**Hand-over note: camera robot for a rental start-up**

I visited a start-up that rents motion-control rigs to film crews. They need a robot arm that carries a cinema camera and rides on a 6 ft track, so that a move can be repeated take after take for compositing. Crews are waiting: the first ten rigs must go out this season, then 60 a year. They hope to pay no more than 25,000 dollars a rig to build, without camera and cabinet.

**The shot**
- 6 ft of open rail, with at least 1.3 m of camera travel along it, reaching 0.9 m/s.
- The camera mount must get 0.9 m out from the arm's turning centre, pointing any way.
- Payload 5 kg at the tool face.
- Two passes in one set-up must agree within 0.2 mm at the camera mount.

**On set**
- Indoor floors, often uneven, with dust and stage smoke. The rails stand 0.9 to 1.1 m above the floor.
- No ballast and no fixing to the floor, even with the arm stretched out during an emergency stop.
- After the stop button or a mains failure everything is at rest within 0.6 s, and the camera doesn't sink.
- No cables hanging along the arm: they snag and get into shot.

**Transport**
- Two people carry it in and set it up. No single load over 60 kg, and under 120 kg in all without the cabinet.
- The longest piece goes in a 2.8 m van bay.

**What it must fit**
- Tool face to ISO 9409-1-50-4-M6, since they own other tools. Their cameras have 38 mm dovetail plates.
- Their control cabinet is separate. It gives the arm 48 V DC at up to 1,500 W, and has its own supply for the track.

Processes and suppliers are open.

# The design

## What the shot demands

Any position and any direction need six axes on top of the track. The worst case is the arm level and stretched with 5 kg: I estimate 132 N m at the shoulder and 58 N m at the elbow, arm weight included. The carriage, arm and payload come to about 36 kg.

I set these limits in the controller: 1 m/s and 3 m/s² for the carriage; 1 m/s and 2.5 m/s² for elbow, wrist and camera against it; 180°/s and 360°/s² for each joint. The slowest stop is then 180/360 = 0.5 s.

## Choices that shape the rig

| Question | Chosen | Alternative | Why it loses |
|---|---|---|---|
| Track drive | toothed belt, servo at one end | ball screw, 20 mm lead | 0.9 m/s needs 2,700 rpm; a 20 mm screw 1.85 m long whips above about 750 |
| | | rack, motor on the carriage | open greased teeth in dust, and a heavier carriage |
| Stand | two tripods | one, same spread | at 0.65 m off centre, 36 × 0.65 / 92 kg puts the weight 0.25 m out; its feet allow 0.23 m |
| Joint gear | strain wave, 100:1 | precision planetary | 1 arcminute of play at 0.927 m is 0.27 mm |
| Links | cored sand castings | milled from block | closed, bowed links would need two shells and a seam, and most of each block becomes chips: too dear for the cost aim |
| | | die castings | five sets of tools for 60 rigs a year, and they miss the season |

## An arm that reaches past the rail

The upper arm is 432 mm. The forearm is 472 mm long and offset by 150 mm, so the wrist centre reaches 432 + √(472² + 150²) = 927 mm. The last three axes meet there, and the tool face is 92 mm further on.

Each joint is a cartridge that is built and zeroed on the bench, then screwed into its link. Three sizes serve six joints. The fixed flexspline gives 101 motor turns per joint turn.

| Joint | Needs, N m | Rated / peak, N m | Brake × 101, N m |
|---|---|---|---|
| J1 base | about 65, accelerating | 140 / 200 | 202 |
| J2 shoulder | 132 holding, 194 peak | 140 / 200 | 202 |
| J3 elbow | 58 holding, 84 peak | 62 / 100 | 101 |
| J4 roll | about 10 | 62 / 100 | 101 |
| J5 bend | 5 × 9.81 × 0.19 m = 9, plus the wrist | 14 / 36 | 35 |
| J6 roll | little: lens and battery balance | 14 / 36 | 35 |

The J2 motor gives 2 × 101 × 0.72 = 145 N m at 72% efficiency, and I rate it at 140. A crossed roller bearing in each gear unit carries the link. Absolute encoders read both the motor and the output.

On J1 to J4 a two-piece clamp ring with 15° flanks draws the output flange and the link flange together. By estimate the rings slip at 330 N m on J1 and J2, 197 on J3 and 123 on J4. J5 and J6 see 36 N m at most, so a cup with eight radial M4 screws is enough: each takes 36 / 0.028 / 8 = 161 N in shear, and bears over 3 kN.

## A straight track on two stands

The beam is an aluminium extrusion, 1,950 × 250 mm, with a closed box under each rail. Its second moment is about 1.07 × 10⁶ mm⁴. With 360 N at mid-span between heads 1,156 mm apart it sags 360 × 1,156³ / (48 × 69,000 × 1.07 × 10⁶) = 0.16 mm. The ribs and rail seats have 4 mm of stock and are milled, because an extrusion of this length isn't straight enough for rails.

The 25-tooth pulley moves the carriage 200 mm a turn, so 1 m/s is 300 rpm, or 3,000 rpm at the servo through 10:1. The servo's 2.4 N m give 2.4 × 10 / 0.0318 = 750 N before gearbox losses; the amplifier holds it to 500 N, with 1,500 N at peak. Acceleration takes 36 × 3 = 108 N; with arm motion and friction I allow 250 N. The belt is tensioned to 600 N a strand. Two struts lead most of its pull from the pulley housing to the end plate, so the drive shelf's joint stays shut.

## Feet, levelling and folding

The feet stand on a 454 mm radius. The stretched arm's 132 N m shifts the weight by 132 / (104 × 9.81) = 0.13 m, against 0.39 m to the side feet. The support narrows towards the idler end, where a single foot points outward. With every acceleration at its limit I estimate that 110 mm remain there.

Legs telescope and clamp, and each foot rocks on a spherical bearing, so one leg can be shortened. The hinged spreader lifts to fold the tripod.

## What the main pieces are made of

| Pieces | Material | Process, and what it asks |
|---|---|---|
| Base and five links | A356 | sand cast; the links have 4.5 mm walls, and sides that are round or drafted from one parting plane; seats machined |
| Six service caps | PA12 | powder printed: six shapes, no moulds |
| Motor housings, board carriers, rings, tool flange | 6061-T6 | turned, then drilled; carriers and clamp ring halves also milled |
| Output and link flanges | 7075-T6 | turned; they carry the joint torque |
| Motor shafts | 42CrMo4 | turned, hardened under the seal, ground |
| Beam | 6063-T6 | extruded, seats milled |
| Base plate, brackets, end plates, flag | 6061-T6 | laser cut; all but the brackets then drilled |
| Carriage, shelves, anchors, tripod blocks | 6061-T6 | milled, mostly in two set-ups |
| Leg tubes | 6061-T6 | sawn from drawn tube, bonded |

Bought: gear units, frameless motors, brakes, encoders, size 20 profile rails, belt, pulley, planetary gearbox, track servo, switches and knobs.

## Wires inside the joints

Each joint has a cable tube with an 18, 13 or 10 mm bore. Power and bus run from board to board through the first five, and a slit rubber grip at each keeps the twist away from the plugs. Gaskets under the caps keep dust out, and seals keep the gears' grease from the motors and wires. Each joint's turning gap has no seal of its own: a skirt covers it and ends 1 mm before the fixed link.

## Building it and opening it again

Cartridges come first, then the links with their cartridges. The track is built on its own and laid on the tripods with two tie-down knobs. The base goes on two dowels and four M8 screws, then the links follow outward. Boards 2, 3, 5 and 6 come out behind caps, board 4 with its cartridge, and board 1 from under the base.

The second dowel sits in a slot, because two round holes 160 mm apart would need near-perfect spacing. The price is up to 0.096 / 160 × 1,099 = 0.66 mm of shift, at a camera mount 1,099 mm from the first dowel, when the base is refitted, so takes that must match are shot without removing it.

## Check against the brief

- **6 ft rail, 1.3 m travel:** met; 1,829 mm open, 1,450 mm for shots.
- **0.9 m/s:** met at 1 m/s, but only in the middle 970 mm. Beyond that, slow zones hold the carriage to 300 mm/s to stop it before the buffers. From the outer switches that takes 0.3² / (2 × 3) = 15 mm of the 18 there; whether the delay of switches and amplifier fits in the rest has to be worked out, or the zones made slower.
- **0.9 m out, any direction:** missed in part. The mount reaches 927 + 92 = 1,019 mm facing outward and √(927² + 92²) = 932 mm facing sideways. The lens is square to the tool axis, so it can still look any way there. But at 0.9 m the mount can't face back at the arm: the wrist centre would have to be 900 + 92 = 992 mm out. My question to the buyer: is it enough that the lens can look any way? If not, the arm must grow by well over 992 − 927 = 65 mm, so that the forearm comes in at a slant and J5 needn't fold the camera into it, and for the longer arm J2 and J3 must be sized again and the 110 mm left at the feet worked out anew. The camera can also reach the track and the arm itself; the controller must keep it clear.
- **5 kg:** to be tested. By estimate J2 and J3 hold it within their rated torque, but with only 6 to 7% spare, and J2's peak of 194 N m is just 3% under its limit. These loads must be worked out again from weighed parts; if they pass the limits, J2 and J3 need larger gear units and motors. At full reach the 1 m/s limit leaves about 51°/s.
- **0.2 mm:** to be tested. The track's encoder sits on the servo, so it doesn't see gearbox play or belt stretch. Both have to be summed with the arm's own errors; above 0.2 mm the track needs a scale on the beam.
- **Rail height:** met, 1,031 mm to the rail tops. Levelling range on uneven floors: to be worked out from the feet's tilt and the spreader, then tested.
- **No ballast:** to be tested; 110 mm estimated.
- **Stop within 0.6 s, camera held:** 0.5 s by the limits, and every brake exceeds its holding load. But motors and brakes lose their supply at the same moment, so the arm can sink while the brakes close: the boards must close them first, between 0.5 and 0.6 s. To be tested with the cabinet, which must buffer its supplies through a mains failure.
- **No hanging cables:** met on the arm, missed at the carriage: the cable from the base to the cabinet moves with it and needs a guide. I'd lay it in a cable chain beside the beam; the chain's bend radius, its tray and its clearance to the brackets and the tripods' legs have to be worked out.
- **Dust and smoke:** to be tested; if dust gets through the joints' 1 mm gaps, their skirts need seals.
- **60 kg a load:** met; the track is heaviest at about 51 kg (beam 14, rails 8, base plate 7, servo and gearbox 6, carriage and blocks 5, the rest 11).
- **120 kg in all:** met; budget 96 kg, while the pieces as drawn come nearer 104 kg.
- **2.8 m:** met, 2,464 mm over hand screw and servo plug.
- **Tool face:** met. Screws, recess, dowel and rim are the standard's. At the flange's full 84 mm a tool that centres on the rim wouldn't fit, so the last 8 mm are turned down to 63. The radial screws sit close behind: their recesses end 11.9 mm from the face, which leaves 3.9 mm of metal. A tool's collar can reach 8 mm over the rim.
- **38 mm dovetail:** met; the clamp is cut 38 mm wide with 45° flanks.
- **48 V, 1,500 W:** to be tested. The six motors' ratings add up to 1,980 W, so this relies on the motion limits, and the draw of the hardest move has to be added up. The boards' gate-driver supply needs the same bench test.
- **Cost:** not costed; quotes have to be set against the 25,000 dollars. Sand castings, one cartridge layout in three sizes, laser-cut plates and bought rails serve it.
- **First ten this season, then 60 a year:** not shown; I have to ask the suppliers for lead times and capacity. The long-lead tooling is the beam's extrusion die and the castings' patterns and core boxes. The upper arm's thick shoulder flange is cast against chills, and I have the first one X-rayed before it is machined.

I haven't yet put the cable's guide, the brakes' earlier closing or a longer arm into the model that follows. The guide holds up the track's release, and I won't order the links' patterns before the buyer has answered on the reach.

design.py (build123d, millimetres) builds the pieces and their assembly, and ends with product, the parts list, where each made piece names the folder of its shop programs. Its other words: bodies: what moves as one, the first standing still; joins: how the copies of a body hold; joints: a tree, each at 0 in the pose drawn; stops: copies that meet at the end of a range; couples: gears, screws, belts and cables; cables: drawn only; order: each copy with the way it comes from, and how far; show: about six seconds of the product at work; yearly: how many are made in a year; spec: the ratings, loads, sizes and flows of such a product; drives: what moves each axis; tools: tool points with their payload; tolerances: datums, sizes and fits that matter, by piece. Part 1 of 5:

FILE: design.py
"""EVO camera robot: a six-axis arm on a belt-driven 6 ft track that lies on two tripods."""
import math
from bisect import bisect
from functools import cache
from itertools import accumulate

from build123d import *


class Sizes:
    """A named set of sizes."""

    def __init__(self, **sizes):
        self.__dict__.update(sizes)


# ---------------------------------------------------------------- screws and fits
PITCH = {2.5: 0.45, 3: 0.5, 4: 0.7, 5: 0.8, 6: 1, 8: 1.25, 10: 1.5}
CLEARANCE = {2.5: 2.9, 3: 3.4, 4: 4.5, 5: 5.5, 6: 6.6, 8: 9, 10: 11}
HEAD = {2.5: 4.5, 3: 5.5, 4: 7, 5: 8.5, 6: 10, 8: 13, 10: 16}
SINK = {2.5: 5.2, 3: 6.2, 4: 7.8, 5: 9.5, 6: 11, 8: 14, 10: 18}
LEAD_IN, PLAY, SEAT_PLAY, SPIGOT_PLAY, PILOT_PLAY, BOND, PRESS, SQUEEZE = 0.5, 0.06, 0.1, 0.03, 0.02, 0.05, 0.02, 0.2

# ---------------------------------------------------------------- axes and pose
CARRIAGE_X = -42
HEADING, LEAN, DIP, BEND, PAN = 25, 8.5, 16, 70, 108
BASE_HEIGHT, SHOULDER_RISE, UPPER_ARM, ELBOW_OFFSET = 196, 194, 432, 150
ELBOW_REACH, FOREARM, WRIST_REACH = 180, 292, 92          # J3 to the forearm's face, from there to J5, J5 to the tool face
SHOULDER_SIDE, ELBOW_SIDE, WRIST_SIDE = -24, -41, 38      # the driven faces of J2, J3 and J5, from the arm's middle plane
RING_D = {1: 124, 2: 124, 3: 112, 4: 98, 5: 84, 6: 84}
# The rings of J1 to J4 are V-band clamps: two like halves, which two screws draw over the tapered rims of the output flange and the link flange
# Tightened to 10, 6 and 3 N m on greased flanks, they press the flanges together with 49, 35 and 22 kN, and these slip at 330, 197 and 123 N m. r: of the screws' axes
SHOULDER_BAND = Sizes(name="Shoulder ring", joints=(1, 2), screw=6, screw_l=30, grip=16, r=53, hand=1)
ELBOW_BAND = Sizes(name="Elbow ring", joints=(3,), screw=5, screw_l=25, grip=13, r=44.5, hand=1)
FOREARM_BAND = Sizes(name="Forearm ring", joints=(4,), screw=4, screw_l=20, grip=10, r=43, hand=-1)
BAND = {j: band for band in (SHOULDER_BAND, ELBOW_BAND, FOREARM_BAND) for j in band.joints}
SPLIT_ANGLE = {1: 50, 2: 270, 3: 275, 4: 275}
V_ANGLE, V_PLAY, SPLIT_W, BAND_GAP, BAND_SCREW_DROP, LANE_PLAY = 15, 0.5, 1.5, 0.3, 3, 7
# The rings of J5 and J6 are cups, which radial countersunk screws hold on their output flanges
CUPPED, CONE_HEAD, HEAD_ROOM, RADIAL_SCREW, RADIAL_SCREW_L, RADIAL_COUNT, RADIAL_DEPTH = (5, 6), 2.24, 0.3, 4, 10, 8, 9
RING_GAP, SPIGOT_H, DOWEL_D, DOWEL_L = 1, 2.5, 4, 10

# ---------------------------------------------------------------- joint cartridges, z = 0 at the seat in the link
# Drive boards: the sockets' places along their flats; the motor's, brake's and encoder's flat lies at 0 degrees.
# mouth_r: of the supply's and the motor's sockets, set back so far that a plug of plug_l and the bend of its wires clear the caps
WIDE_BOARD = dict(board_d=76, board_hole=14, board_flat=28, mouth_r=24, outlet_r=19, plug_l=8, plug_h=2.5, harness_pins=(-7.5, -2.5, 7), outlet_side=1,
                  phase_pins=(-3.5, 0, 3.5), brake_pin=-12.5, encoder_pin=13.3)
SMALL_BOARD = dict(board_d=56, board_hole=12, board_flat=18.5, mouth_r=18, outlet_r=14, plug_l=3.5, plug_h=1.5, harness_pins=(-5, -3, 5.5), outlet_side=-1,
                   phase_pins=(-3, -1, 1), brake_pin=-11, encoder_pin=12.2)
INLET_ANGLE, OUTLET_ANGLE, LEAD_D, LEAD_BEND, LEAD_PLUG_L = 240, 120, 1.6, 5, 1.5
WRIST_OUTLET_ANGLE, WRIST_OUTLET_R = 170, 17.5             # the wide board's fused outlet, which feeds the wrist from J4
HALF_BRIDGES, FET_PITCH = [(9.5, -18.5, 0), (19, 0, 90), (9.5, 18.5, 0)], 7.4      # under the wide board: x, y and turn of each low transistor
GAP_PAD_L, GAP_PAD_W, GAP_PAD_T = 14, 6, 3
LARGE = Sizes(tag=25, joints=(1, 2), od=110, circle=102, screw=4, screw_l=35, keeper_l=20, count=12, spline_count=16, body_d=92, seat_t=11,
              flange_t=6, adapter_t=4, outer_h=13, race_d=88, flex_d=62, spline_d=85, spline_h=10, spline_circle=77, spline_screw_l=14,
              out_d=94, neck_d=88, rim_t=4.5, out_seal_d=67, out_t=10, floor_t=11, ring_w=32, dowel=6, dowel_l=12, dowel_r=26,
              link_circle=76, link_screw=5, link_screw_l=14, link_t=11, pilot_d=50,
              stator_d=85, air_d=57, stack=20, winding=6, bearing=(30, 42, 7), race=33.8, lip_d=36, seal_d=37, hub_d=49, rotor_bore=33, end_d=28, shaft_bore=23.5,
              tube_d=22, tube_bore=18, tube_bearing=(20, 27, 4), brake_d=80, brake_l=16, brake_circle=70, small=3, brake_screw_l=16, brake_grip=9.5,
              track_d=50, inner_track_d=34, carrier_d=86, carrier_flat=29, boss_circle=64, lead_r=34, lead_d=5, wire_d=2.6, phase_d=2, bend=8, **WIDE_BOARD,
              watts=630, motor_nm=2, brake_nm=2, rated=140, peak=200, grams=(150, 400, 560, 170, 680, 190, 400))
MEDIUM = Sizes(tag=20, joints=(3, 4), od=90, circle=84, screw=3, screw_l=30, keeper_l=16, count=12, spline_count=16, body_d=76, seat_t=10,
               flange_t=5, adapter_t=3.5, outer_h=10.5, race_d=73, flex_d=50, spline_d=70, spline_h=8, spline_circle=62, spline_screw_l=12,
               out_d=78, neck_d=73, rim_t=3.5, out_seal_d=54, out_t=9, floor_t=9, ring_w=30, dowel=6, dowel_l=12, dowel_r=20,
               link_circle=60, link_screw=4, link_screw_l=12, link_t=9, pilot_d=40,
               stator_d=70, air_d=47, stack=12, winding=6, bearing=(25, 37, 7), race=28.8, lip_d=31, seal_d=32, hub_d=43, rotor_bore=28, end_d=23, shaft_bore=18,
               tube_d=16, tube_bore=13, tube_bearing=(15, 21, 4), brake_d=69, brake_l=15, brake_circle=60, small=3, brake_screw_l=16, brake_grip=9.5,
               track_d=46, inner_track_d=30, carrier_d=75, carrier_flat=26, boss_circle=64, lead_r=30, lead_d=5, wire_d=2.2, phase_d=1.7, bend=7, **WIDE_BOARD,
               watts=270, motor_nm=0.85, brake_nm=1, rated=62, peak=100, grams=(95, 205, 310, 95, 290, 85, 260))
SMALL = Sizes(tag=14, joints=(5, 6), od=70, circle=64, screw=3, screw_l=25, keeper_l=16, count=8, spline_count=8, body_d=56, seat_t=9,
              flange_t=4, adapter_t=3, outer_h=8, race_d=54, flex_d=35, spline_d=50, spline_h=6, spline_circle=44, spline_screw_l=12,
              out_d=56, out_seal_d=38, out_t=9, floor_t=7, ring_w=26, dowel=3, dowel_l=8, dowel_r=14,
              link_circle=42, link_screw=4, link_screw_l=10, link_t=8.5, pilot_d=30,
              stator_d=50, air_d=33, stack=8, winding=4.5, bearing=(20, 27, 4), race=22.4, lip_d=24.5, seal_d=26, hub_d=32.5, rotor_bore=22, end_d=18, shaft_bore=14,
              tube_d=13, tube_bore=10, tube_bearing=(12, 18, 4), brake_d=50, brake_l=10, brake_circle=42, small=2.5, brake_screw_l=12, brake_grip=7.5,
              track_d=34, inner_track_d=25, carrier_d=56, carrier_flat=19.5, boss_circle=47, lead_r=22.5, lead_d=4, wire_d=1.7, phase_d=1.3, bend=5.5, **SMALL_BOARD,
              watts=90, motor_nm=0.27, brake_nm=0.35, rated=14, peak=36, grams=(55, 105, 130, 35, 105, 28, 110))
GEAR_RATIO, LIP_T, SEAL_W, CORD, GROOVE_W, GROOVE_H = 101, 1.5, 4, 1, 1.5, 0.8
FLEX_T, DIAPHRAGM_T, GEAR_PILOT_H, RELIEF = 4, 0.8, 1.5, 1      # only the flexspline's rim is clamped; its diaphragm flexes over the relief
TAIL_L, FLAT_DEPTH, TRACK_H, OUTPUT_TRACK_H, READ_GAP, BOARD_T = 4, 0.8, 7, 2, 0.6, 1.6
CARRIER_PILOT_H, CARRIER_GRIP, CARRIER_SCREW_L, LEAD_SLOT_W = 3, 9.5, 16, 6
BOSS_H = 6                                                 # the boards' undersides carry a fuse of 2.7 and capacitors of up to 4.3
HUB_H, HUB_WALL, HUB_LIP, TUBE_SCREW, RING_SET_SCREW, SET_SCREW_L, GUARD_T, TOOL_FLOOR = 6, 4.5, 1, 3, 2.5, 4, 1.2, 12
TUBE_SCREW_Z, TUBE_KEY_D, TUBE_KEY_L, TUBE_KEY_ANGLE, TUBE_KEY_IN, NOTCH_H = 2.2, 2, 5, 315, 0.9, 3
SEAT_DOWEL_D, SEAT_DOWEL_L, SEAT_DOWEL_ANGLE = 3, 8, 90
OVAL_L, OVAL_W, OVAL_WALL, GRIP_LIP_T, GRIP_LIP_W, GRIP_GAP = 13, 8, 1.5, 1, 1.2, 0.5      # the wire grip; its hole passes an XT30 plug
FELT_T, FELT_RECESS, FELT_GRIP, END_FLOAT = 2, 0.7, 0.5, 0.3
BRAKE_START, BOSS_START, CARRIER_START = 30, 60, 75
for s in (LARGE, MEDIUM, SMALL):
    s.adapter_top = s.flange_t + s.adapter_t
    s.flex_top = s.adapter_top + FLEX_T
    s.outer_top = s.flex_top + s.outer_h
    s.spline_top = s.outer_top + 0.5 + s.spline_h
    s.out_top = s.spline_top + s.out_t
    s.top = s.out_top + s.floor_t                          # the face that carries the next link
    s.face = s.top - s.ring_w - RING_GAP                   # the end face of the link that holds the cartridge
    s.front_bearing = s.flange_t - SPIGOT_H
    s.bearing_seat = s.bearing[1] + PILOT_PLAY             # bonded, so that the thin rings keep their running play
    s.seal_z = s.front_bearing + s.bearing[2] + LIP_T
    s.wave_z = s.spline_top - s.spline_h - 2
    s.core_top = s.front_bearing - 1 - s.winding
    s.core_bottom = s.core_top - s.stack
    s.floor = s.core_bottom - s.winding - 1
    s.rear = s.floor - s.bearing[2] - LIP_T
    s.brake_rear = s.rear - s.brake_l
    s.head_z = s.brake_rear - TRACK_H - READ_GAP           # the read head's face, and that of the cable tube's bearing
    s.tube_end = s.head_z - s.tube_bearing[2]
    s.carrier_back = s.tube_end - GRIP_GAP - GRIP_LIP_T - OVAL_WALL
    s.board_z = s.carrier_back - BOSS_H
    s.plug_z = s.board_z - BOARD_T - s.plug_h
    s.lip_top = s.out_top + HUB_H - GUARD_T
    s.tube_top = s.lip_top - HUB_LIP
    s.bundle = (-s.wire_d, 0, s.wire_d)
    s.spline_grip = s.out_t - s.screw - 0.5
    s.link_grip = s.floor_t - s.link_screw - 0.3
    s.half = 180 / s.count
    s.gear_pilot, s.carrier_pilot, s.journal, s.flats = s.race_d + 1, s.brake_d + 1, s.tube_bearing[0], s.end_d - 2 * FLAT_DEPTH
    s.flex_seal_d, s.felt_d, s.grip_bore = s.gear_pilot + 2, s.end_d + 5, s.tube_bearing[1] - 2
    s.out_hub_d = s.journal + 2 * HUB_WALL
SIZE = {j: s for s in (LARGE, MEDIUM, SMALL) for j in s.joints}
WIRES = {1: LARGE, 2: MEDIUM, 3: MEDIUM, 4: SMALL, 5: SMALL, 6: SMALL}      # the size of the wires that pass each joint's tube
RADIAL_Z = SMALL.spline_top + SMALL.out_t / 2
RADIAL_R = SMALL.out_d / 2 + RADIAL_SCREW - 0.5            # the heads lie deep, so that the screws are sheared and not bent
# Tool face to ISO 9409-1-50-4-M6
TOOL_CIRCLE, TOOL_RECESS, TOOL_RECESS_H, TOOL_DOWEL = 50, 31.5, 6, 6
TOOL_RIM, TOOL_RIM_H = 63, 8                               # its shoulder stays 3.9 clear of the radial screws' recesses

# ---------------------------------------------------------------- links
CAST_DRAFT, WALL, STOCK = math.tan(math.radians(1.5)), 4.5, 2.5
BASE_WALL, FOOT_D, FOOT_T, FOOT_CIRCLE = 6, 190, 12, 160
# The foot stands on the carriage's two dowels: a reamed hole places it, and a slot that points at that hole clocks it
FOOT_DOWEL_D, FOOT_DOWEL_DEPTH, FOOT_SLOT_L, FOOT_SLOT_BAND = 6, 8.5, 8, 0.02      # band: plus or minus, on each of the slot's flanks
FOOT_SLOT_W = FOOT_DOWEL_D + PLAY
SOCKET_Z, SOCKET_ANGLE, SOCKET_FLAT, SOCKET_D = 38, 180, 60, 20
# Service caps. Boards 2, 3, 5 and 6 come out through their windows, board 1 from under the base, and board 4 with its cartridge
SHOULDER_CAP = Sizes(d=116, gasket=104, window=88, count=4)
ELBOW_CAP = Sizes(d=108, gasket=98, window=82, count=4)
ARM_CAP = Sizes(d=76, gasket=76, window=58, count=3)
LEDGE_T, GASKET_T, GASKET_SET, CAP_GRIP, CAP_SCREW_RIM = 6, 1, 0.8, 2.2, 4.5
CAP_WALL, FOREARM_CAP_WALL = 3, 1.6                        # the forearm's cap is thinner, so that it clears the latch of the brake's plug on board 5
SHOULDER_CAP_X, UPPER_CAP_Y, ELBOW_CAP_Z, FOREARM_CAP_Y = 102.5, (-77, -88), 64.5, 130
WRIST_CAP_X, WRIST_TOP, WRIST_BOSS_D = -66, -80, 80
SHOULDER_ROWS = [
    (-62, -5, 62, -5, 62, 62, 2), (-62, 22, 62, 22, 62, 62, 2), (-58, 56, 66, 48, 62, 62, 2), (-24, 96, 92, 80, 57, 57, 2),
    (8, 119, 125, 122, 57, 57, 2.1), (20, 128, 140, 174, 57, 57, 2.2), (21, 130, 128, 230, 58, 58, 2.3), (19, 131, 86, 254, 60, 60, 2.15),
    (14, 132, 44, 256, 62, 62, 2), (4, 132, 4, 256, 62, 62, 2)]
UPPER_ROWS = [
    (0, 12, 0, -88, 63, 63, 2.8), (55, 8, 55, -85, 55, 55, 2.55), (100, 9, 100, -77, 46, 46, 2.2), (142, 22, 142, -67, 45, 45, 2.2), (214, 42, 214, -50, 49, 49, 2.5),
    (280, 41, 280, -50, 49, 49, 2.4), (347, 2, 347, -83, 46, 46, 2.2), (UPPER_ARM, -6, UPPER_ARM, -101, 57, 57, 2.8)]
ELBOW_ROWS = [
    (-53, -24, 53, 24, 108, 22, 2.5), (-66, 34, 27, 74, 102, 24, 2.3), (-80, 76, 4, 116, 74, 37, 2.1), (-94, 96, -20, 171, 55, 48, 2),
    (-101, 100, -57, 197, 49, 49, 2), (-108, 101, -96, 199, 49, 49, 2), (-128, 101, -128, 199, 49, 49, 2), (-154, 101, -154, 199, 49, 49, 2)]
FOREARM_ROWS = [
    (-5, 48, -5, -48, 48, 48, 2), (55, 47, 55, -47, 47, 47, 2), (122, 48, 122, -45, 47, 47, 2), (152, 78, 168, -18, 41, 41, 2.3),
    (190, 125, 204, 26, 39, 39, 3), (238, 143, 238, 40, 42, 42, 3.8), (FOREARM, 144, FOREARM, 36, 44, 44, 4)]
SCOOP_ANGLE, SCOOP_R = 48, 25

# ---------------------------------------------------------------- camera mount, z = 0 at the tool face
POST_D, POST_H, CLAMP_L, CLAMP_W, CLAMP_H, CLAMP_SPLIT, CLAMP_SCREW_X, HEEL_H, HEEL_PLAY = 72, 17, 64, 64, 23, 19.5, 14, 2, 0.2
THUMB_DROP, WING_SPAN = 14.5, 28                           # the screw lies near the jaw's lip, which takes two thirds of its pull
GUIDE_X, GUIDE_DROP, GUIDE_D, GUIDE_L, SPRING_POCKET_D, SPRING_POCKET_H = 24, 9, 4, 30, 7, 8.5      # the jaw's guide pins
SPRING_D, SPRING_WIRE, SPRING_TURNS, SPRING_FREE = 6, 0.5, 7, 16
DOVETAIL_W, DOVETAIL_H, PLATE_L, PLATE_W, PLATE_T = 38, 4, 84, 46, 10
CAMERA_TOP = -POST_H - CLAMP_H + DOVETAIL_H - PLATE_T
CAMERA_W, CAMERA_H, CAMERA_FRONT, CAMERA_BACK, BATTERY_L, LENS_D, LENS_L, LENS_DROP = 104, 108, 46, -84, 78, 80, 112, 63
BATTERY_W, BATTERY_SEAM, SEAM = 90, 40, 1

# ---------------------------------------------------------------- track, z = 0 at the beam's underside
TRACK_HEIGHT, OPEN_RAIL = 991, 1829
BEAM_L, BEAM_W, BEAM_H, BOX_W, BEAM_WALL, BOX_TOP = 1950, 250, 50, 40, 4, 10
RIB_Y, RIB_W, RIB_H, PORT = 90, 10, 12, 11
BEAM_STOCK, RAIL_SHOULDER_H = 4, 3                         # the extrusion may stray 3.2 by bow, twist and height, so its ribs and rail seats have this stock
FACE_HOLES, FACE_PITCH, FACE_Z, FACE_D = 15, 128, 19, 9
SOLE_W, SOLE_T, SOLE_SCREWS, SOLE_PITCH = 260, 8, 8, 262
SOLE_WINDOWS = [(0, 440), (-360, 200), (360, 200), (-810, 220), (810, 220)]       # middle and length
RAIL_Y, RAIL_W, RAIL_H, RAIL_Z, RAIL_SCREWS, RAIL_PITCH, RAIL_GRIP = 105, 20, 15.5, 49, 32, 60, 7
BLOCK_L, BLOCK_W, BLOCK_H, BLOCK_X, BLOCK_HOLES = 69, 42, 28, 120, 32
CARRIAGE_L, CARRIAGE_W, CARRIAGE_T = 310, 268, 16
CARRIAGE_Z = RAIL_Z + BLOCK_H
BRACKET_W, BRACKET_T, BRACKET_SCREW_X, KEEPER_T, KEEPER_SCREW_X, KEEPER_SCREW_Z = 66, 4, 18, 6, 24, 48
KEEPER_TOP, KEEPER_REACH, KEEPER_PLAY = 70, 29, 4
END_T, END_TOP, NOTCH_W, NOTCH_Z = 12, 74, 72, 32
END_SCREWS = [(way * y, z) for way in (-1, 1) for y, z in ((RIB_Y, -5), (BEAM_W / 2 - 6, BEAM_H - 6))]
END_X = BEAM_L / 2 + END_T
SHELF_W, SHELF_T, SHELF_TOP, SHELF_SCREW_Y = 104, 20, 9, 36
# HTD 8M belt, 25 wide, on 25 teeth
BELT_Z, BELT_W, BELT_BACK, BELT_PITCH, TEETH, GROOVE_D, GROOVE_DEPTH, TIP_R = 49, 25, 2.2, 8, 25, 5.4, 3.6, 0.7
TOOTH_H, TOOTH_W = 3.4, 5.2
PULLEY_D, PULLEY_W, PULLEY_FLANGE_D, PULLEY_RIM = 62.3, 28, 68, 1.5
ANCHOR_L, ANCHOR_Y, ANCHOR_IN, ANCHOR_OUT, ANCHOR_Z, ANCHOR_SCREW_X, ANCHOR_LEDGE_H = 64, 60, 9, 74, 25, 15, 8
GRIP_T, GRIP_H, GRIP_SCREW_Y, GRIP_SCREW_PITCH = 16, BELT_W + 1, 21.5, 20
ANCHOR_X, BELT_OUT = (CARRIAGE_L - ANCHOR_L) / 2, PULLEY_D / 2 + BELT_BACK
BUFFER_L, SWITCH_HOLES, SWITCH_W, SWITCH_GAP, SWITCH_LEAD_D, LIMIT_SOCKET = 20, 28, 16, 4, 3, (RAIL_Y, FACE_Z)
# Switches, in line with the last hole and the last but two at each end, through which their leads' holes are drilled. The inner ones begin the slow zones, the outer ones stop the carriage.
# A flag as long as the carriage keeps each switch covered from there to the buffer
LIMIT_X = (FACE_HOLES - 1) * FACE_PITCH / 2
SWITCHES = [way * x for way in (-1, 1) for x in (LIMIT_X, LIMIT_X - 2 * FACE_PITCH)]
FLAG_W, FLAG_T = 24, 4
BUFFER_POST_L = (BEAM_L - OPEN_RAIL) / 2 - BUFFER_L
DRIVE_X, DRIVE_SHELF_L, HOUSING_H, HOUSING_W, GEARBOX_PLATE_T, GEARBOX_SUNK = 1050, 133, 57, 94, 18, 8
HOUSING_BORE, HOUSING_SCREW_Y, STRUT_H = 70, 41, 12        # two struts take the belt's pull from the housing to the end plate, so that the shelf's joint stays shut
HOUSING_SCREWS = [(x, way * HOUSING_SCREW_Y) for x in (-24, 30) for way in (-1, 1)]
GEARBOX_Z = SHELF_TOP + HOUSING_H + GEARBOX_PLATE_T
# Planetary gearbox of size 90: pilot 68, four M6 on 80, shaft 22 x 36 that ends 46 from the face, key 6 x 6 x 28, M8 in its end
GEARBOX_D, GEARBOX_L, GEARBOX_PILOT, PILOT_H, GEARBOX_CIRCLE, ADAPTER_L, TRACK_RATIO = 90, 57, 68, 5, 80, 43, 10
DRIVE_SHAFT_D, SHAFT_L, SHAFT_OUT, KEY_W, KEY_L, KEYWAY_DEPTH, KEY_SUNK, PULLEY_HUB_D = 22, 36, 46, 6, 28, 2.8, 3.5, 34
GUARD_W, GUARD_END, GUARD_GAP, GUARD_SCREW_X, GUARD_SCREW_Y = 52, 58, 2, 46, 16      # blocks between the belt's strands keep fingers from both nips
GUARD_TOP = BELT_Z + BELT_W / 2 + 0.5
SERVO_Z = GEARBOX_Z + GEARBOX_L + ADAPTER_L
SERVO_W, SERVO_CIRCLE, SERVO_FLANGE_T, SERVO_L, SERVO_CAP_L, SERVO_SEAM_Z = 80, 90, 12, 62, 40, 9
IDLER_X, IDLER_FLANGE_D, IDLER_W, IDLER_RIM, IDLER_CAP_H = -1158, 78, 32, 2.5, 18
IDLER_D = PULLEY_D - 2 * TOOTH_H                           # the belt rides on its teeth's tips on this plain tread, with both strands parallel to the rails
TRAY_L, TRAY_WALL, TRAY_FLOOR, TRAY_END, TRAY_H, TRAY_SHELF_L, SLIDE_T = 278, 10, 8, 14, 43, 135, 12
TRAY_SCREWS = [(x, way * (SHELF_W - TRAY_WALL) / 2) for x in (-35, -115) for way in (-1, 1)]
HAND_SCREW_D, HAND_SCREW_L, HAND_SCREW_X, SLIDE_END, SLIDE_BLOCK_L, TAKE_UP = 10, 90, -1306, 74, 28, 20
COLLAR_D, COLLAR_L, COLLAR_PIN_D, THRUST_T = 20, 12, 3, 1.5

# ---------------------------------------------------------------- tripods
TRIPODS = [(-578, -3), (578, 0)]                           # place along the track, turn
LEG_ANGLES, LEG_TILT, HINGE_R, HINGE_Z, PIVOT_Z = (180, 300, 60), 22.3, 102, 903, 45
LEG_L = (HINGE_Z - PIVOT_Z) / math.cos(math.radians(LEG_TILT))
FOOT_R = HINGE_R + LEG_L * math.sin(math.radians(LEG_TILT))
HEAD_PLATE_D, HEAD_PLATE_T, HEAD_CIRCLE, BOWL_D, BOWL_H, CROWN_T, LUG_W, LUG_NOSE = 124, 16, 76, 100, 36, 44, 106, 14
CROWN_TOP = TRACK_HEIGHT - BEAM_H / 2 - RIB_H - SOLE_T - HEAD_PLATE_T
TUBE_D, TUBE_WALL, UPPER_SPAN, LOWER_SPAN, UPPER_TUBE_L, LOWER_TUBE_L = 22, 2, 132, 56, 490, 450
TUBE_SEAT_D = TUBE_D + 0.2                                 # the bonded seats have room for the drawn tube's tolerance and for the epoxy
LEG_SOCKET_D, LEG_SOCKET_L, TUBE_START = 34, 76, 26
HINGE_D, HINGE_L, HINGE_THREAD_L, HINGE_HEAD_D, HINGE_HEAD_H = 10, 20, 13, 16, 7      # shoulder screws to ISO 7379
BRIDGE_L, BRIDGE_W, BRIDGE_H, BRIDGE_BORE_H, BRIDGE_STEP, JAW_L, JAW_H, SLIT = 168, 38, 36, 32, 64, 86, 58, 1
LOWER_BRIDGE_Z = -TUBE_START - UPPER_TUBE_L - BRIDGE_H + BRIDGE_BORE_H
LOWER_TUBE_Z = LOWER_BRIDGE_Z + BRIDGE_STEP + BRIDGE_BORE_H - LOWER_TUBE_L
VENT_D, PLUG_D, PLUG_T = 9, 14, 4
HOOKED_LEGS, HOOK_T, HOOK_FOOT, HOOK_L, HOOK_LEAN, HOOK_SCREW_PITCH = (0, 5), 12, 4, 42, 30, 12
FOOT_W, FOOT_THICK, FOOT_BORE_H, FOOT_LUG, STRAP_T, STRAP_Z, STRAP_KNOB_D, STRAP_KNOB_H = 88, 32, 26, 14, 4, 62, 36, 14
BALL_D, BALL_L, BALL_RING_D, BALL_RING_W = 13, 20, 16, 8      # each foot rocks on a spherical plain bearing, so that one leg can be shortened to level the track
BALL_SEAT_D = BALL_RING_D - 2 * PRESS
PAD_T, BAR_W, BAR_T, BAR_START, BAR_L, SLEEVE_START, SLEEVE_L, SLEEVE_WALL = 6, 30, 10, 84, 400, 32, 368, 2
SHOE_L, SHOE_W, SHOE_SCREW_X, SPREADER_KNOB_R = 56, 42, 16, 98
HUB_SCREW_R, FORK_W, FORK_START, FORK_END, FORK_H = 40, 50, 22, 50, 20


# ---------------------------------------------------------------- features
UP, DOWN = (Align.CENTER, Align.CENTER, Align.MIN), (Align.CENTER, Align.CENTER, Align.MAX)
FLIP = Rot(180, 0, 0)


def facing(origin, way, x_dir=None):
    """A place whose z points along way."""
    return Plane(origin, x_dir=x_dir, z_dir=way).location


def circle_of(d, count, start=0, z=0):
    """Places on a bolt circle."""
    return [Rot(0, 0, start + 360 * k / count) * Pos(d / 2, 0, z) for k in range(count)]


def round_of(r, count, z):
    """Places round a rim, facing outward."""
    return [Rot(0, 0, 360 * k / count) * Pos(r, 0, z) * Rot(0, 90, 0) for k in range(count)]


def row_of(count, pitch):
    return [(k - (count - 1) / 2) * pitch for k in range(count)]


def profile(*corners):
    """Half the section of a turned piece, from corners (diameter, z) or (diameter, z, chamfer)."""
    points = []
    for k, corner in enumerate(corners):
        here, before, after = (Vector(c[0] / 2, c[1]) for c in (corner, corners[k - 1], corners[(k + 1) % len(corners)]))
        points += [here + (other - here).normalized() * corner[2] for other in (before, after)] if len(corner) > 2 else [here]
    return Face(Wire.make_polygon([(p.X, 0, p.Y) for p in points]))


def sleeve(bore, outside, z0, z1):
    return profile((bore, z0), (outside, z0), (outside, z1), (bore, z1))


def drilled(places, d, depth):
    with Locations(*places):
        Cylinder(d / 2, depth, align=DOWN, mode=Mode.SUBTRACT)


def tapped(places, d, depth, blind=True):
    """Threads below the places; a blind one is drilled two pitches deeper."""
    if blind:
        drilled(places, round(d - PITCH[d] + 0.01, 1) if d > 2.5 else d - PITCH[d], depth + 2 * PITCH[d])
    drilled(places, d, depth)


def counterbored(seats, d, grip, sunk=30):
    """Holes for screws whose heads bear at the seats."""
    drilled(seats, CLEARANCE[d], grip)
    with Locations(*seats):
        Cylinder(SINK[d] / 2, sunk, align=UP, mode=Mode.SUBTRACT)


def countersunk(tops, d, depth):
    """Holes for screws whose flat heads end at the places, at the bottom of a counterbore."""
    wide = CONE_HEAD * d + HEAD_ROOM
    drilled(tops, CLEARANCE[d], depth)
    with Locations(*[top * Pos(0, 0, HEAD_ROOM / 2) for top in tops]):
        Cone(d / 2, wide / 2, (wide - d) / 2, align=DOWN, mode=Mode.SUBTRACT)
        Cylinder(wide / 2, 30, align=UP, mode=Mode.SUBTRACT)


def seal_groove(d, z0):
    revolve(sleeve(d - GROOVE_W, d + GROOVE_W, z0, z0 + GROOVE_H), Axis.Z, mode=Mode.SUBTRACT)


# ---------------------------------------------------------------- standard parts
@cache
def make_screw(d, length):
    with BuildPart() as screw:
        revolve(profile((0, -length), (d, -length, min(0.12 * d, 0.6)), (d, 0), (HEAD[d], 0), (HEAD[d], d, d / 10), (0, d)), Axis.Z)
        with BuildSketch(Plane.XY.offset(d)):
            RegularPolygon(0.4 * d, 6, major_radius=False)
        extrude(amount=-0.55 * d, mode=Mode.SUBTRACT)
    return screw.part


@cache
def make_flat_screw(d, length):
    with BuildPart() as screw:
        revolve(profile((0, -length), (d, -length, d / 10), (d, (1 - CONE_HEAD) * d / 2), (CONE_HEAD * d, 0), (0, 0)), Axis.Z)
        with BuildSketch():
            RegularPolygon(0.3 * d, 6, major_radius=False)
        extrude(amount=-0.4 * d, mode=Mode.SUBTRACT)
    return screw.part


@cache
def make_set_screw(d, length):
    with BuildPart() as screw:
        revolve(profile((0, -length), (d, -length, 0.12 * d), (d, 0), (0, 0)), Axis.Z)
        with BuildSketch():
            RegularPolygon(d / 4, 6, major_radius=False)
        extrude(amount=-0.4 * length, mode=Mode.SUBTRACT)
    return screw.part


@cache
def make_dowel(d, length):
    with BuildPart() as dowel:
        revolve(profile((0, 0), (d, 0, d / 10), (d, length, d / 10), (0, length)), Axis.Z)
    return dowel.part


@cache
def make_ring(bore, outside, z0, z1):
    """A plain ring: washer, bearing ring, seal."""
    with BuildPart() as ring:
        revolve(sleeve(bore, outside, z0, z1), Axis.Z)
    return ring.part


@cache
def make_nut(d, flats, high, collar=0):
    with BuildPart() as nut:
        with BuildSketch():
            RegularPolygon(flats / 2, 6, major_radius=False)
        extrude(amount=high)
        if collar:
            Cylinder(flats / 2 - 0.5, high + collar, align=UP)
        Cylinder(d / 2, high + collar, align=UP, mode=Mode.SUBTRACT)
    return nut.part


@cache
def make_o_ring(d):
    with BuildPart() as ring:
        Torus(d / 2, CORD / 2)
    return ring.part


@cache
def make_star_knob(across, boss, high, d, length):
    """A lobed knob that bears at z = 0, with its stud below."""
    with BuildPart() as knob:
        revolve(profile((0, -length), (d, -length, 0.6), (d, 0), (boss, 0), (boss, 0.35 * high), (across, 0.65 * high), (across, 0.85 * high), (0.7 * across, high), (0, high)), Axis.Z)
        with PolarLocations(0.59 * across, 7):
            Cylinder(0.14 * across, high, align=UP, mode=Mode.SUBTRACT)
    return knob.part


# ---------------------------------------------------------------- sculpted bodies
def section(ax, ay, bx, by, above, below, full):
    """An outline standing on the parting line from a to b, with its heights above and below. full: 2 an ellipse, 4 nearly square."""
    mid, half = Vector(ax + bx, ay + by) / 2, Vector(ax - bx, ay - by) / 2
    across, edges = half.normalized(), []
    for high in (above, -below):
        lean = min(CAST_DRAFT * min(1, 2 * (full - 2)) * abs(high), 0.6 * half.length)
        turns = [k * math.pi / 200 for k in range(201)]
        rise = [abs(math.sin(t)) ** (2 / full) if 0 < k < 200 else 0 for k, t in enumerate(turns)]
        fine = [((half.length - lean * r) * math.copysign(abs(math.cos(t)) ** (2 / full), math.cos(t)), high * r) for t, r in zip(turns, rise)]
        run = [0, *accumulate(math.dist(p, q) for p, q in zip(fine, fine[1:]))]
        spots = [(bisect(run, s := run[-1] * k / 10) - 1, s) for k in range(1, 10)]
        flat = [fine[0], *([u + (v - u) * (s - run[i]) / (run[i + 1] - run[i]) for u, v in zip(fine[i], fine[i + 1])] for i, s in spots), fine[-1]]
        ways = [(Vector(0, 0, way * high) - across * lean).normalized() * (run[-1] / 10) for way in (1, -1)]
        edges.append(Edge.make_spline([mid + across * u + Vector(0, 0, z) for u, z in flat], ways, parameters=list(range(11)), scale=False))
    return Wire(edges)


def even(rows, count):
    """Rows at even steps, on curves that pass through the given ones and never overshoot them."""
    steps = [max(math.dist(p[:2], q[:2]), math.dist(p[2:4], q[2:4]), abs(q[4] - p[4])) for p, q in zip(rows, rows[1:])]
    rates = [[(v - u) / h for u, v in zip(p, q)] for p, q, h in zip(rows, rows[1:], steps)]
    slopes = [rates[0], *([2 * u * v / (u + v) if u * v > 0 else 0 for u, v in zip(p, q)] for p, q in zip(rates, rates[1:])), rates[-1]]
    out = []
    for i in range(count):
        s, k = i * sum(steps) / (count - 1), 0
        while k < len(steps) - 1 and s > steps[k]:
            s, k = s - steps[k], k + 1
        t, h = s / steps[k], steps[k]
        out.append([(1 + 2 * t) * (1 - t) ** 2 * a + t * (1 - t) ** 2 * h * p + t * t * (3 - 2 * t) * b + t * t * (t - 1) * h * q
                    for a, b, p, q in zip(rows[k], rows[k + 1], slopes[k], slopes[k + 1])])
    return out


def barrel(row, axis, way):
    """Rows that close an end as a round barrel, from its tip to the row through its centre. axis: "y" or "z"; way: 1 at the start, -1 at the end."""
    ax, ay, bx, by, above, below, full = row
    mid, half = Vector(ax + bx, ay + by) / 2, Vector(ax - bx, ay - by) / 2
    out, radius = [], above if axis == "y" else half.length
    for f in (0.12, 0.25, 0.4, 0.55, 0.7, 0.82, 0.92, 0.98):
        reach = math.sqrt(1 - f * f)
        slim = (1 - reach ** full) ** (1 / full)
        wide, high = (slim, f) if axis == "y" else (f, slim)
        centre = mid + Vector(-half.Y, half.X).normalized() * (way * radius * reach)
        a, b = centre + half * wide, centre - half * wide
        out.append((a.X, a.Y, b.X, b.Y, above * high, below * high, full))
    return [*out, row][::way]


def thinned(rows, wall, barrels):
    """The rows of the room that lies a wall inside."""
    out = []
    for k, row in enumerate(rows):
        p, q = (row, row) if k in barrels else (rows[max(k - 1, 0)], rows[min(k + 1, len(rows) - 1)])
        across = Vector(row[2] - row[0], row[3] - row[1]).normalized()
        ends = []
        for i, way in ((0, 1), (2, -1)):
            run = Vector(q[i] - p[i], q[i + 1] - p[i + 1])
            slant = min(run.length / abs(run.cross(across).Z), 1.5) if run.length else 1
            ends += [row[i] + way * wall * slant * across.X, row[i + 1] + way * wall * slant * across.Y]
        out.append((*ends, row[4] - wall, row[5] - wall, row[6]))
    return out


def body(rows, wall=0, start=None, end=None, count=26):
    """A smooth solid through rows (ax, ay, bx, by, above, below, full), parted at z = 0. start, end: the axis of a barrel there. With wall: the room inside."""
    if wall:
        rows = thinned(rows, wall, [k for k, axis in ((0, start), (len(rows) - 1, end)) if axis])
    rows = [*(barrel(rows[0], start, 1) if start else rows[:1]), *rows[1:-1], *(barrel(rows[-1], end, -1) if end else rows[-1:])]
    return Solid.make_loft([section(*row) for row in even(rows, count)])


# ---------------------------------------------------------------- joint cartridges
for s in (LARGE, MEDIUM, SMALL):
    s.seat_screws = circle_of(s.circle, s.count, s.half, s.outer_top)
    s.keepers = circle_of(s.circle, 2, 0, s.keeper_l + 0.5)
    s.spline_screws = circle_of(s.spline_circle, s.spline_count, 180 / s.spline_count, s.spline_top + s.spline_grip)
    s.link_screws = [p * FLIP for p in circle_of(s.link_circle, s.count, s.half, s.top - s.link_grip)]
    s.brake_screws = [p * FLIP for p in circle_of(s.brake_circle, 3, BRAKE_START, s.rear - s.brake_grip)]
    s.carrier_screws = [p * FLIP for p in circle_of(s.brake_circle, 3, CARRIER_START, s.brake_rear - CARRIER_GRIP)]
    s.bosses = [p * FLIP for p in circle_of(s.boss_circle, 3, BOSS_START, s.board_z)]
    s.tube_screws = round_of(s.journal / 2 + SET_SCREW_L, 4, s.out_top + TUBE_SCREW_Z)[1:3]
    s.tube_key = Rot(0, 0, TUBE_KEY_ANGLE) * round_of(s.journal / 2 - TUBE_KEY_IN, 1, s.out_top + TUBE_SCREW_Z)[0]
    s.seat_dowel, s.flange_dowel = circle_of(s.circle, 1, SEAT_DOWEL_ANGLE)[0], Pos(s.dowel_r, 0, s.out_top)
    s.gap_pads = [Pos(0, 0, s.board_z) * FLIP * Pos(x, y) * Rot(0, 0, turn) * Pos(-FET_PITCH / 2, 0) for x, y, turn in HALF_BRIDGES if s is not SMALL]
    s.ring_set_screw = round_of((s.flats - BOND) / 2 + SET_SCREW_L, 4, s.brake_rear - (TAIL_L + END_FLOAT) / 2)[1]
    s.bearing_z = (s.floor - s.bearing[2], s.front_bearing)
RADIAL_SCREWS = round_of(RADIAL_R, RADIAL_COUNT, RADIAL_Z)


def at_height(places, z):
    """The same places, upright, at another height."""
    return [Pos(p.position.X, p.position.Y, z) for p in places]


@cache
def make_motor_housing(s):
    room, seat, spigot = s.stator_d - 3, s.stator_d + PLAY, s.carrier_pilot - PILOT_PLAY
    with BuildPart() as housing:
        revolve(profile((s.lip_d, s.rear), (spigot, s.rear, LEAD_IN), (spigot, s.rear + CARRIER_PILOT_H), (s.body_d, s.rear + CARRIER_PILOT_H, 1),
                        (s.body_d, 0), (s.od - SEAT_PLAY, 0, LEAD_IN), (s.od - SEAT_PLAY, s.flange_t), (seat, s.flange_t, LEAD_IN),
                        (seat, s.core_bottom), (room, s.core_bottom), (room, s.floor), (s.bearing_seat, s.floor, LEAD_IN),
                        (s.bearing_seat, s.rear + LIP_T - END_FLOAT), (s.lip_d, s.rear + LIP_T - END_FLOAT)), Axis.Z)
        drilled(at_height(s.seat_screws, s.flange_t), CLEARANCE[s.screw], s.flange_t)
        tapped(at_height(s.keepers, s.flange_t), s.screw, s.flange_t, blind=False)
        tapped(at_height(s.brake_screws, s.floor), s.small, s.floor - s.rear, blind=False)
        drilled([Pos(s.lead_r - 1.5, 0, s.floor)], s.lead_d, s.floor - s.rear)
        drilled(at_height([s.seat_dowel], s.flange_t), SEAT_DOWEL_D, s.flange_t)
    return housing.part


@cache
def make_adapter_plate(s):
    """Carries the motor shaft's front bearing; one spigot centres it in the motor housing, the other centres the gear on it."""
    lip, hub_top, pilot_top = s.seal_z - LIP_T, s.seal_z + SEAL_W, s.adapter_top + GEAR_PILOT_H
    spigot, pilot = s.stator_d + PLAY - SPIGOT_PLAY, s.gear_pilot - PILOT_PLAY
    with BuildPart() as plate:
        revolve(profile((s.bearing_seat, s.front_bearing, LEAD_IN), (spigot, s.front_bearing, LEAD_IN), (spigot, s.flange_t), (s.od - SEAT_PLAY, s.flange_t),
                        (s.od - SEAT_PLAY, s.adapter_top), (pilot, s.adapter_top), (pilot, pilot_top, 0.3), (s.hub_d, pilot_top), (s.hub_d, hub_top, LEAD_IN),
                        (s.seal_d, hub_top, LEAD_IN), (s.seal_d, s.seal_z), (s.lip_d, s.seal_z), (s.lip_d, lip), (s.bearing_seat, lip)), Axis.Z)
        seal_groove(s.flex_seal_d, s.adapter_top - GROOVE_H)
        drilled(at_height(s.seat_screws + s.keepers, s.adapter_top), CLEARANCE[s.screw], s.adapter_t)
    return plate.part


@cache
def make_motor_shaft(s, stock=0):
    """stock: what is left on the diameters that are ground."""
    journal, end, slip, collar = s.bearing[0] + PRESS / 2 + stock, s.end_d + 2 * PRESS + stock, s.end_d - BOND, s.rotor_bore + 4
    tail, nose = s.brake_rear - TAIL_L, s.spline_top - 1
    with BuildPart() as shaft:
        revolve(profile((s.shaft_bore, tail), (slip, tail, LEAD_IN), (slip, s.rear - 0.5), (journal, s.rear - 0.5, 0.3), (journal, s.floor),
                        (s.rotor_bore - BOND, s.floor), (s.rotor_bore - BOND, s.core_top), (collar, s.core_top), (collar, s.core_top + 2),
                        (s.rotor_bore - BOND, s.core_top + 2), (s.rotor_bore - BOND, s.front_bearing), (journal, s.front_bearing),
                        (journal, s.wave_z, 0.3), (end, s.wave_z), (end, nose, LEAD_IN), (s.shaft_bore, nose)), Axis.Z)
        with BuildSketch(Plane.XY.offset(tail)):           # two flats drive the brake's hub
            Rectangle(collar, collar)
            Rectangle(collar, s.flats - BOND, mode=Mode.SUBTRACT)
        extrude(amount=s.rear - 0.5 - tail, mode=Mode.SUBTRACT)
    return shaft.part


@cache
def make_stator(s):
    mean, deep = (s.stator_d + s.air_d - 4) / 4, (s.stator_d - s.air_d) / 2 - 3.5
    with BuildPart() as stator:
        revolve(sleeve(s.air_d, s.stator_d, s.core_bottom, s.core_top), Axis.Z)
        with BuildSketch(Plane.XY.offset(s.core_bottom - s.winding)):
            with PolarLocations(mean, 12):
                RectangleRounded(deep, 0.22 * s.air_d, 2)
        extrude(amount=s.stack + 2 * s.winding)
    return stator.part


@cache
def make_rotor(s):
    with BuildPart() as rotor:
        revolve(sleeve(s.rotor_bore, s.air_d - 1, s.core_bottom, s.core_top), Axis.Z)
        with Locations(*circle_of(s.air_d - 1, 10, 0, s.core_bottom)):
            Box(4, 1.5, s.stack, align=UP, mode=Mode.SUBTRACT)
    return rotor.part


@cache
def make_flexspline(s):
    bore, tip, diaphragm = s.flex_d - 1.2, s.spline_top - 1, s.adapter_top + GEAR_PILOT_H + RELIEF
    with BuildPart() as hat:
        revolve(profile((bore, diaphragm), (s.gear_pilot, diaphragm), (s.gear_pilot, s.adapter_top), (s.od - SEAT_PLAY, s.adapter_top), (s.od - SEAT_PLAY, s.flex_top),
                        (s.gear_pilot, s.flex_top), (s.gear_pilot, diaphragm + DIAPHRAGM_T), (s.flex_d, diaphragm + DIAPHRAGM_T), (s.flex_d, tip), (bore, tip)), Axis.Z)
        drilled(at_height(s.seat_screws + s.keepers, s.flex_top), CLEARANCE[s.screw], FLEX_T)
    return hat.part


def roller_track(s, d):
    """The V in which the crossed rollers run."""
    mid = s.flex_top + s.outer_h / 2
    return [(d, mid - 2.2), (d + 4.4, mid), (d, mid + 2.2)]


@cache
def make_roller_bearing(s):
    bore = s.race_d + 0.1
    with BuildPart() as ring:
        revolve(profile((s.od - SEAT_PLAY, s.outer_top), (s.od - SEAT_PLAY, s.flex_top), (bore, s.flex_top), *roller_track(s, bore), (bore, s.outer_top)), Axis.Z)
        drilled(s.seat_screws, CLEARANCE[s.screw], s.outer_h)
        drilled(at_height(s.keepers, s.outer_top), CLEARANCE[s.screw], s.outer_h)
        with Locations(*s.keepers), Locations((1, 0)):
            Box(HEAD[s.screw] + 2.6, HEAD[s.screw] + 0.6, s.outer_h, align=UP, mode=Mode.SUBTRACT)
    return ring.part


@cache
def make_circular_spline(s):
    teeth = s.spline_top - s.spline_h
    with BuildPart() as spline:
        revolve(profile((s.flex_d + 2, s.flex_top + 0.5), (s.race_d, s.flex_top + 0.5), *roller_track(s, s.race_d), (s.race_d, s.outer_top), (s.spline_d, s.outer_top),
                        (s.spline_d, s.spline_top, 0.3), (s.flex_d + 0.2, s.spline_top), (s.flex_d + 0.2, teeth), (s.flex_d + 2, teeth)), Axis.Z)
        drilled(at_height(s.spline_screws, s.spline_top), s.screw, 11)
    return spline.part


@cache
def make_wave_generator(s):
    rim, top = s.flex_d - 1.4, s.spline_top - 1
    with BuildPart() as wave:
        revolve(sleeve(s.end_d, rim, s.wave_z, top), Axis.Z)
        for z in (s.wave_z, top - 1.5):
            revolve(sleeve(0.78 * rim, 0.94 * rim, z, z + 1.5), Axis.Z, mode=Mode.SUBTRACT)
    return wave.part


def flank(s, d):
    """How thick a flange's tapered rim is at the diameter d."""
    return s.rim_t + (s.out_d - d) / 2 * math.tan(math.radians(V_ANGLE))

@cache
def make_output_flange(s):
    """The cable tube stops against the lip in its hub, where a pin clocks it and two set screws hold it."""
    skirt, felt, seat, hub, hub_top = s.spline_top - 2, s.spline_top + FELT_RECESS, s.journal + PILOT_PLAY, s.out_hub_d - PLAY, s.out_top + HUB_H
    rim = ([(s.out_d - PLAY, skirt), (s.out_d - PLAY, s.out_top, LEAD_IN)] if s is SMALL else
           [(s.neck_d, skirt), (s.neck_d, s.out_top - flank(s, s.neck_d)), (s.out_d, s.out_top - s.rim_t), (s.out_d, s.out_top, 0.3)])
    with BuildPart() as flange:
        revolve(profile((seat, felt, LEAD_IN), (s.felt_d + 0.2, felt), (s.felt_d + 0.2, s.spline_top), (s.spline_d + PLAY, s.spline_top), (s.spline_d + PLAY, skirt, 0.3), *rim,
                        (hub, s.out_top), (hub, hub_top, LEAD_IN), (s.journal + 1, hub_top), (s.journal + 1, s.lip_top), (s.tube_bore, s.lip_top),
                        (s.tube_bore, s.tube_top), (seat, s.tube_top)), Axis.Z)
        seal_groove(s.out_seal_d, s.spline_top)
        counterbored(s.spline_screws, s.screw, s.spline_grip)
        drilled([s.flange_dowel], s.dowel, s.dowel_l / 2 + 0.5)
        tapped([p * Pos(0, 0, HUB_WALL - SET_SCREW_L) for p in s.tube_screws], TUBE_SCREW, HUB_WALL + 0.5, blind=False)
        drilled([s.tube_key * FLIP], TUBE_KEY_D, TUBE_KEY_IN + HUB_WALL)
        if s is SMALL:
            tapped(round_of(s.out_d / 2, RADIAL_COUNT, RADIAL_Z), RADIAL_SCREW, RADIAL_DEPTH)
    return flange.part


@cache
def make_cable_tube(s):
    """Its front journal sits in the output flange, with a notch for the pin there; the rear one carries the output code ring, against a shoulder, and runs in a bearing."""
    rear, shoulder, neck = s.journal + PRESS / 2, s.brake_rear - TRACK_H + OUTPUT_TRACK_H, s.spline_top - 3
    with BuildPart() as tube:
        revolve(profile((s.tube_bore, s.tube_end), (rear, s.tube_end, 0.3), (rear, shoulder), (s.tube_d, shoulder), (s.tube_d, neck), (s.journal, neck),
                        (s.journal, s.tube_top, 0.3), (s.tube_bore, s.tube_top)), Axis.Z)
        with Locations(Rot(0, 0, TUBE_KEY_ANGLE) * Pos(0, 0, s.tube_top)):
            Box(s.journal, TUBE_KEY_D + PILOT_PLAY, NOTCH_H, align=(Align.MIN, Align.CENTER, Align.MAX), mode=Mode.SUBTRACT)
    return tube.part


@cache
def make_felt_seal(s):
    """Bears on the motor shaft's nose, and keeps the gear's grease from running down the cable tube to the encoders."""
    with BuildPart() as seal:
        revolve(sleeve(s.journal - FELT_GRIP, s.felt_d, 0, FELT_T), Axis.Z)
    return seal.part


@cache
def make_cable_guard(bore):
    with BuildPart() as guard:
        revolve(profile((bore - 1.2, -4), (bore + SQUEEZE, -4), (bore + SQUEEZE, 0), (bore + 1.8, 0), (bore + 1.8, GUARD_T), (bore - 1.2, GUARD_T, 0.5)), Axis.Z)
    return guard.part


@cache
def make_wire_grip(s):
    """Pinches three wires of the size s, so that their twist doesn't reach the plugs. A lip on each side keeps it in the board carrier, and the oval hole keeps it from turning.
    It is slit to its rim, and is put round the wires once they are threaded."""
    with BuildPart() as grip:
        for z, high, more in ((-GRIP_LIP_T, GRIP_LIP_T, 2 * GRIP_LIP_W), (0, OVAL_WALL, SQUEEZE), (OVAL_WALL, GRIP_LIP_T, 2 * GRIP_LIP_W)):
            with BuildSketch(Plane.XY.offset(z)):
                SlotOverall(OVAL_L + more, OVAL_W + more, rotation=90)
                SlotOverall(3 * s.wire_d + 1, 0.7 * s.wire_d, rotation=90, mode=Mode.SUBTRACT)
                Rectangle(0.1, OVAL_L, align=(Align.CENTER, Align.MIN), mode=Mode.SUBTRACT)
            extrude(amount=high)
    return grip.part


def brake_threads(s):
    return [p * FLIP for p in at_height(s.carrier_screws, s.brake_rear)]


@cache
def make_brake(s):
    bore, slot = s.end_d + 7, s.brake_circle - 5
    with BuildPart() as brake:
        revolve(profile((bore, s.rear), (s.brake_d, s.rear), (s.brake_d, s.brake_rear), (bore, s.brake_rear),
                        (bore, s.rear - 4.55), (slot, s.rear - 4.55), (slot, s.rear - 1.95), (bore, s.rear - 1.95)), Axis.Z)
        counterbored(s.brake_screws, s.small, s.brake_grip)
        drilled(brake_threads(s), s.small, 8)
        with Locations((s.lead_r - 1.5 - s.lead_d / 2, 0, s.rear)):
            Box(s.brake_d, s.lead_d, s.brake_l, align=(Align.MIN, Align.CENTER, Align.MAX), mode=Mode.SUBTRACT)
    return brake.part


@cache
def make_brake_disc(s):
    """Its hub slides on the shaft's flats, between a shoulder and the motor code ring."""
    hub, disc, front, back = s.end_d + 6, 2 * s.lead_r - 4 - s.lead_d, s.rear - 0.5, s.brake_rear - END_FLOAT
    with BuildPart() as rotor:
        revolve(profile((0, front), (hub, front), (hub, s.rear - 2), (disc, s.rear - 2), (disc, s.rear - 4.5), (hub, s.rear - 4.5), (hub, back), (0, back)), Axis.Z)
        with BuildSketch(Plane.XY.offset(back)):
            Circle(s.end_d / 2)
            Rectangle(hub, s.flats, mode=Mode.INTERSECT)
        extrude(amount=front - back, mode=Mode.SUBTRACT)
    return rotor.part


def ring_thread(s):
    """The thread of the motor code ring's set screw: its place at the rim, and its depth."""
    depth = (s.track_d - s.end_d) / 2
    return [s.ring_set_screw * Pos(0, 0, s.track_d / 2 - s.ring_set_screw.position.Y)], depth


@cache
def make_motor_encoder_ring(s):
    z, (mouth, depth) = s.brake_rear, ring_thread(s)
    with BuildPart() as ring:
        revolve(profile((s.end_d, z - END_FLOAT), (s.track_d, z - END_FLOAT), (s.track_d, z - TRACK_H), (s.inner_track_d + 2, z - TRACK_H),
                        (s.inner_track_d + 2, z - TAIL_L), (s.end_d, z - TAIL_L)), Axis.Z)
        drilled(mouth, RING_SET_SCREW, depth + 0.5)
    return ring.part


@cache
def make_output_encoder_ring(s):
    return make_ring(s.journal + PRESS / 2 + PILOT_PLAY, s.inner_track_d, s.brake_rear - TRACK_H, s.brake_rear - TRACK_H + OUTPUT_TRACK_H)


@cache
def make_read_head(s):
    return make_ring(s.tube_bearing[1] + 1, s.track_d + 2 - PILOT_PLAY, s.head_z - BOARD_T, s.head_z)


@cache
def make_board_carrier(s):
    """Centres the read head and the cable tube's bearing on the motor housing, and carries the drive board. A pedestal under each half bridge leads its heat to the housing."""
    rim, pocket, floor = s.rear + CARRIER_PILOT_H - 0.2, s.track_d + 2, s.head_z - BOARD_T
    seat, shoulder, wall = s.tube_bearing[1] + PRESS / 2, s.tube_end - END_FLOAT, s.carrier_back + OVAL_WALL
    with BuildPart() as carrier:
        revolve(profile((0, s.carrier_back), (s.carrier_d, s.carrier_back), (s.carrier_d, rim), (s.carrier_pilot, rim, LEAD_IN), (s.carrier_pilot, s.brake_rear),
                        (pocket, s.brake_rear, LEAD_IN), (pocket, floor), (seat, floor, 0.3), (seat, shoulder), (s.grip_bore, shoulder), (s.grip_bore, wall), (0, wall)), Axis.Z)
        with Locations(*s.bosses):
            Cylinder(s.small + 0.5, BOSS_H, align=DOWN)
        for pad in s.gap_pads:
            with Locations(pad * Pos(0, 0, -GAP_PAD_T)):
                Box(GAP_PAD_L, GAP_PAD_W, BOSS_H - GAP_PAD_T, align=DOWN)
        with BuildSketch(Plane.XY.offset(s.carrier_back)):
            SlotOverall(OVAL_L, OVAL_W, rotation=OUTLET_ANGLE + 90)
        extrude(amount=OVAL_WALL, mode=Mode.SUBTRACT)
        with BuildSketch(Plane.XY.offset(s.carrier_back)):      # two flats let the wires and their plugs pass
            with Locations(*[Rot(0, 0, angle) * Pos(s.carrier_flat, 0) for angle in (0, INLET_ANGLE)]):
                Rectangle(s.carrier_d, s.carrier_d, align=(Align.MIN, Align.CENTER))
        extrude(amount=rim - s.carrier_back, mode=Mode.SUBTRACT)
        with Locations((0, s.encoder_pin, floor)):         # the way out for the read head's lead
            Box(s.carrier_d, LEAD_SLOT_W, s.brake_rear - floor, align=(Align.MIN, Align.CENTER, Align.MIN), mode=Mode.SUBTRACT)
        counterbored(s.carrier_screws, s.small, CARRIER_GRIP)
        tapped(s.bosses, s.small, 6)
    return carrier.part


@cache
def make_gap_pad():
    """Lies over the two transistors of a half bridge, between the board and a pedestal of its carrier; z = 0 is the board's underside."""
    with BuildPart() as pad:
        Box(GAP_PAD_L, GAP_PAD_W, GAP_PAD_T, align=DOWN)
    return pad.part


def board_holes(s):
    return [(p.position.X, p.position.Y) for p in s.bosses]


@cache
def make_drive_board(s):
    with BuildPart() as board:
        with BuildSketch():
            Circle(s.board_d / 2)
            Circle(s.board_hole / 2, mode=Mode.SUBTRACT)
            with Locations(*[Rot(0, 0, -angle) * Pos(s.board_flat, 0) for angle in (0, INLET_ANGLE)]):
                Rectangle(s.board_d, s.board_d, align=(Align.MIN, Align.CENTER), mode=Mode.SUBTRACT)
            with Locations(*board_holes(s)):
                Circle(s.small / 2 + 0.1, mode=Mode.SUBTRACT)
        extrude(amount=BOARD_T)
    return board.part


def ring_skirt(s, d, bore):
    """The corners of a ring's skirt, which covers the gear and its screws."""
    bottom, heads = s.face + RING_GAP, s.outer_top + s.screw + 1
    return [(bore, heads, 0.8), (s.od + 1, heads), (s.od + 1, bottom), (d, bottom, LEAD_IN)]


def link_spigot(s):
    """The corners of the spigot that centres a link."""
    return [(s.pilot_d - PLAY, s.top), (s.pilot_d - PLAY, s.top + SPIGOT_H, LEAD_IN)]


def link_holes(s):
    """The link's screws, and the dowels that clock the link on one side and the output flange on the other."""
    counterbored(s.link_screws, s.link_screw, s.link_grip, s.floor_t - s.link_grip)
    drilled([Pos(s.link_circle / 2, 0, s.top)], DOWEL_D, DOWEL_L / 2)
    drilled([s.flange_dowel * FLIP], s.dowel, s.dowel_l / 2 + 0.5)


@cache
def make_link_flange(s):
    """Is screwed to its link, and centres on the output flange's hub."""
    with BuildPart() as flange:
        revolve(profile((s.out_hub_d, s.out_top, LEAD_IN), (s.out_d, s.out_top, 0.3), (s.out_d, s.out_top + s.rim_t), (s.neck_d, s.out_top + flank(s, s.neck_d)), (s.neck_d, s.top, 0.3),
                        *link_spigot(s), (s.out_hub_d, s.top + SPIGOT_H, 1)), Axis.Z)
        link_holes(s)
    return flange.part


def band_section(joint):
    """Only the flanks of its groove bear on the two rims."""
    s, d = SIZE[joint], RING_D[joint]
    bore, floor, top = s.neck_d + 2 * V_PLAY, s.out_d + 2 * V_PLAY, s.top - BAND_GAP
    groove = [(across, s.out_top + way * flank(s, across)) for across, way in ((bore, 1), (floor, 1), (floor, -1), (bore, -1))]
    return profile(*ring_skirt(s, d, bore), (d, top, LEAD_IN), (bore, top, LEAD_IN), *groove)


def band_screw(joint, end):
    """A screw's line in the half that lies on +y. end 1: where its head bears; end -1: where the other half's screw enters its thread."""
    band = BAND[joint]
    return facing((end * band.hand * band.r, band.grip if end > 0 else SPLIT_W / 2, SIZE[joint].out_top - BAND_SCREW_DROP), (0, end, 0), (1, 0, 0))
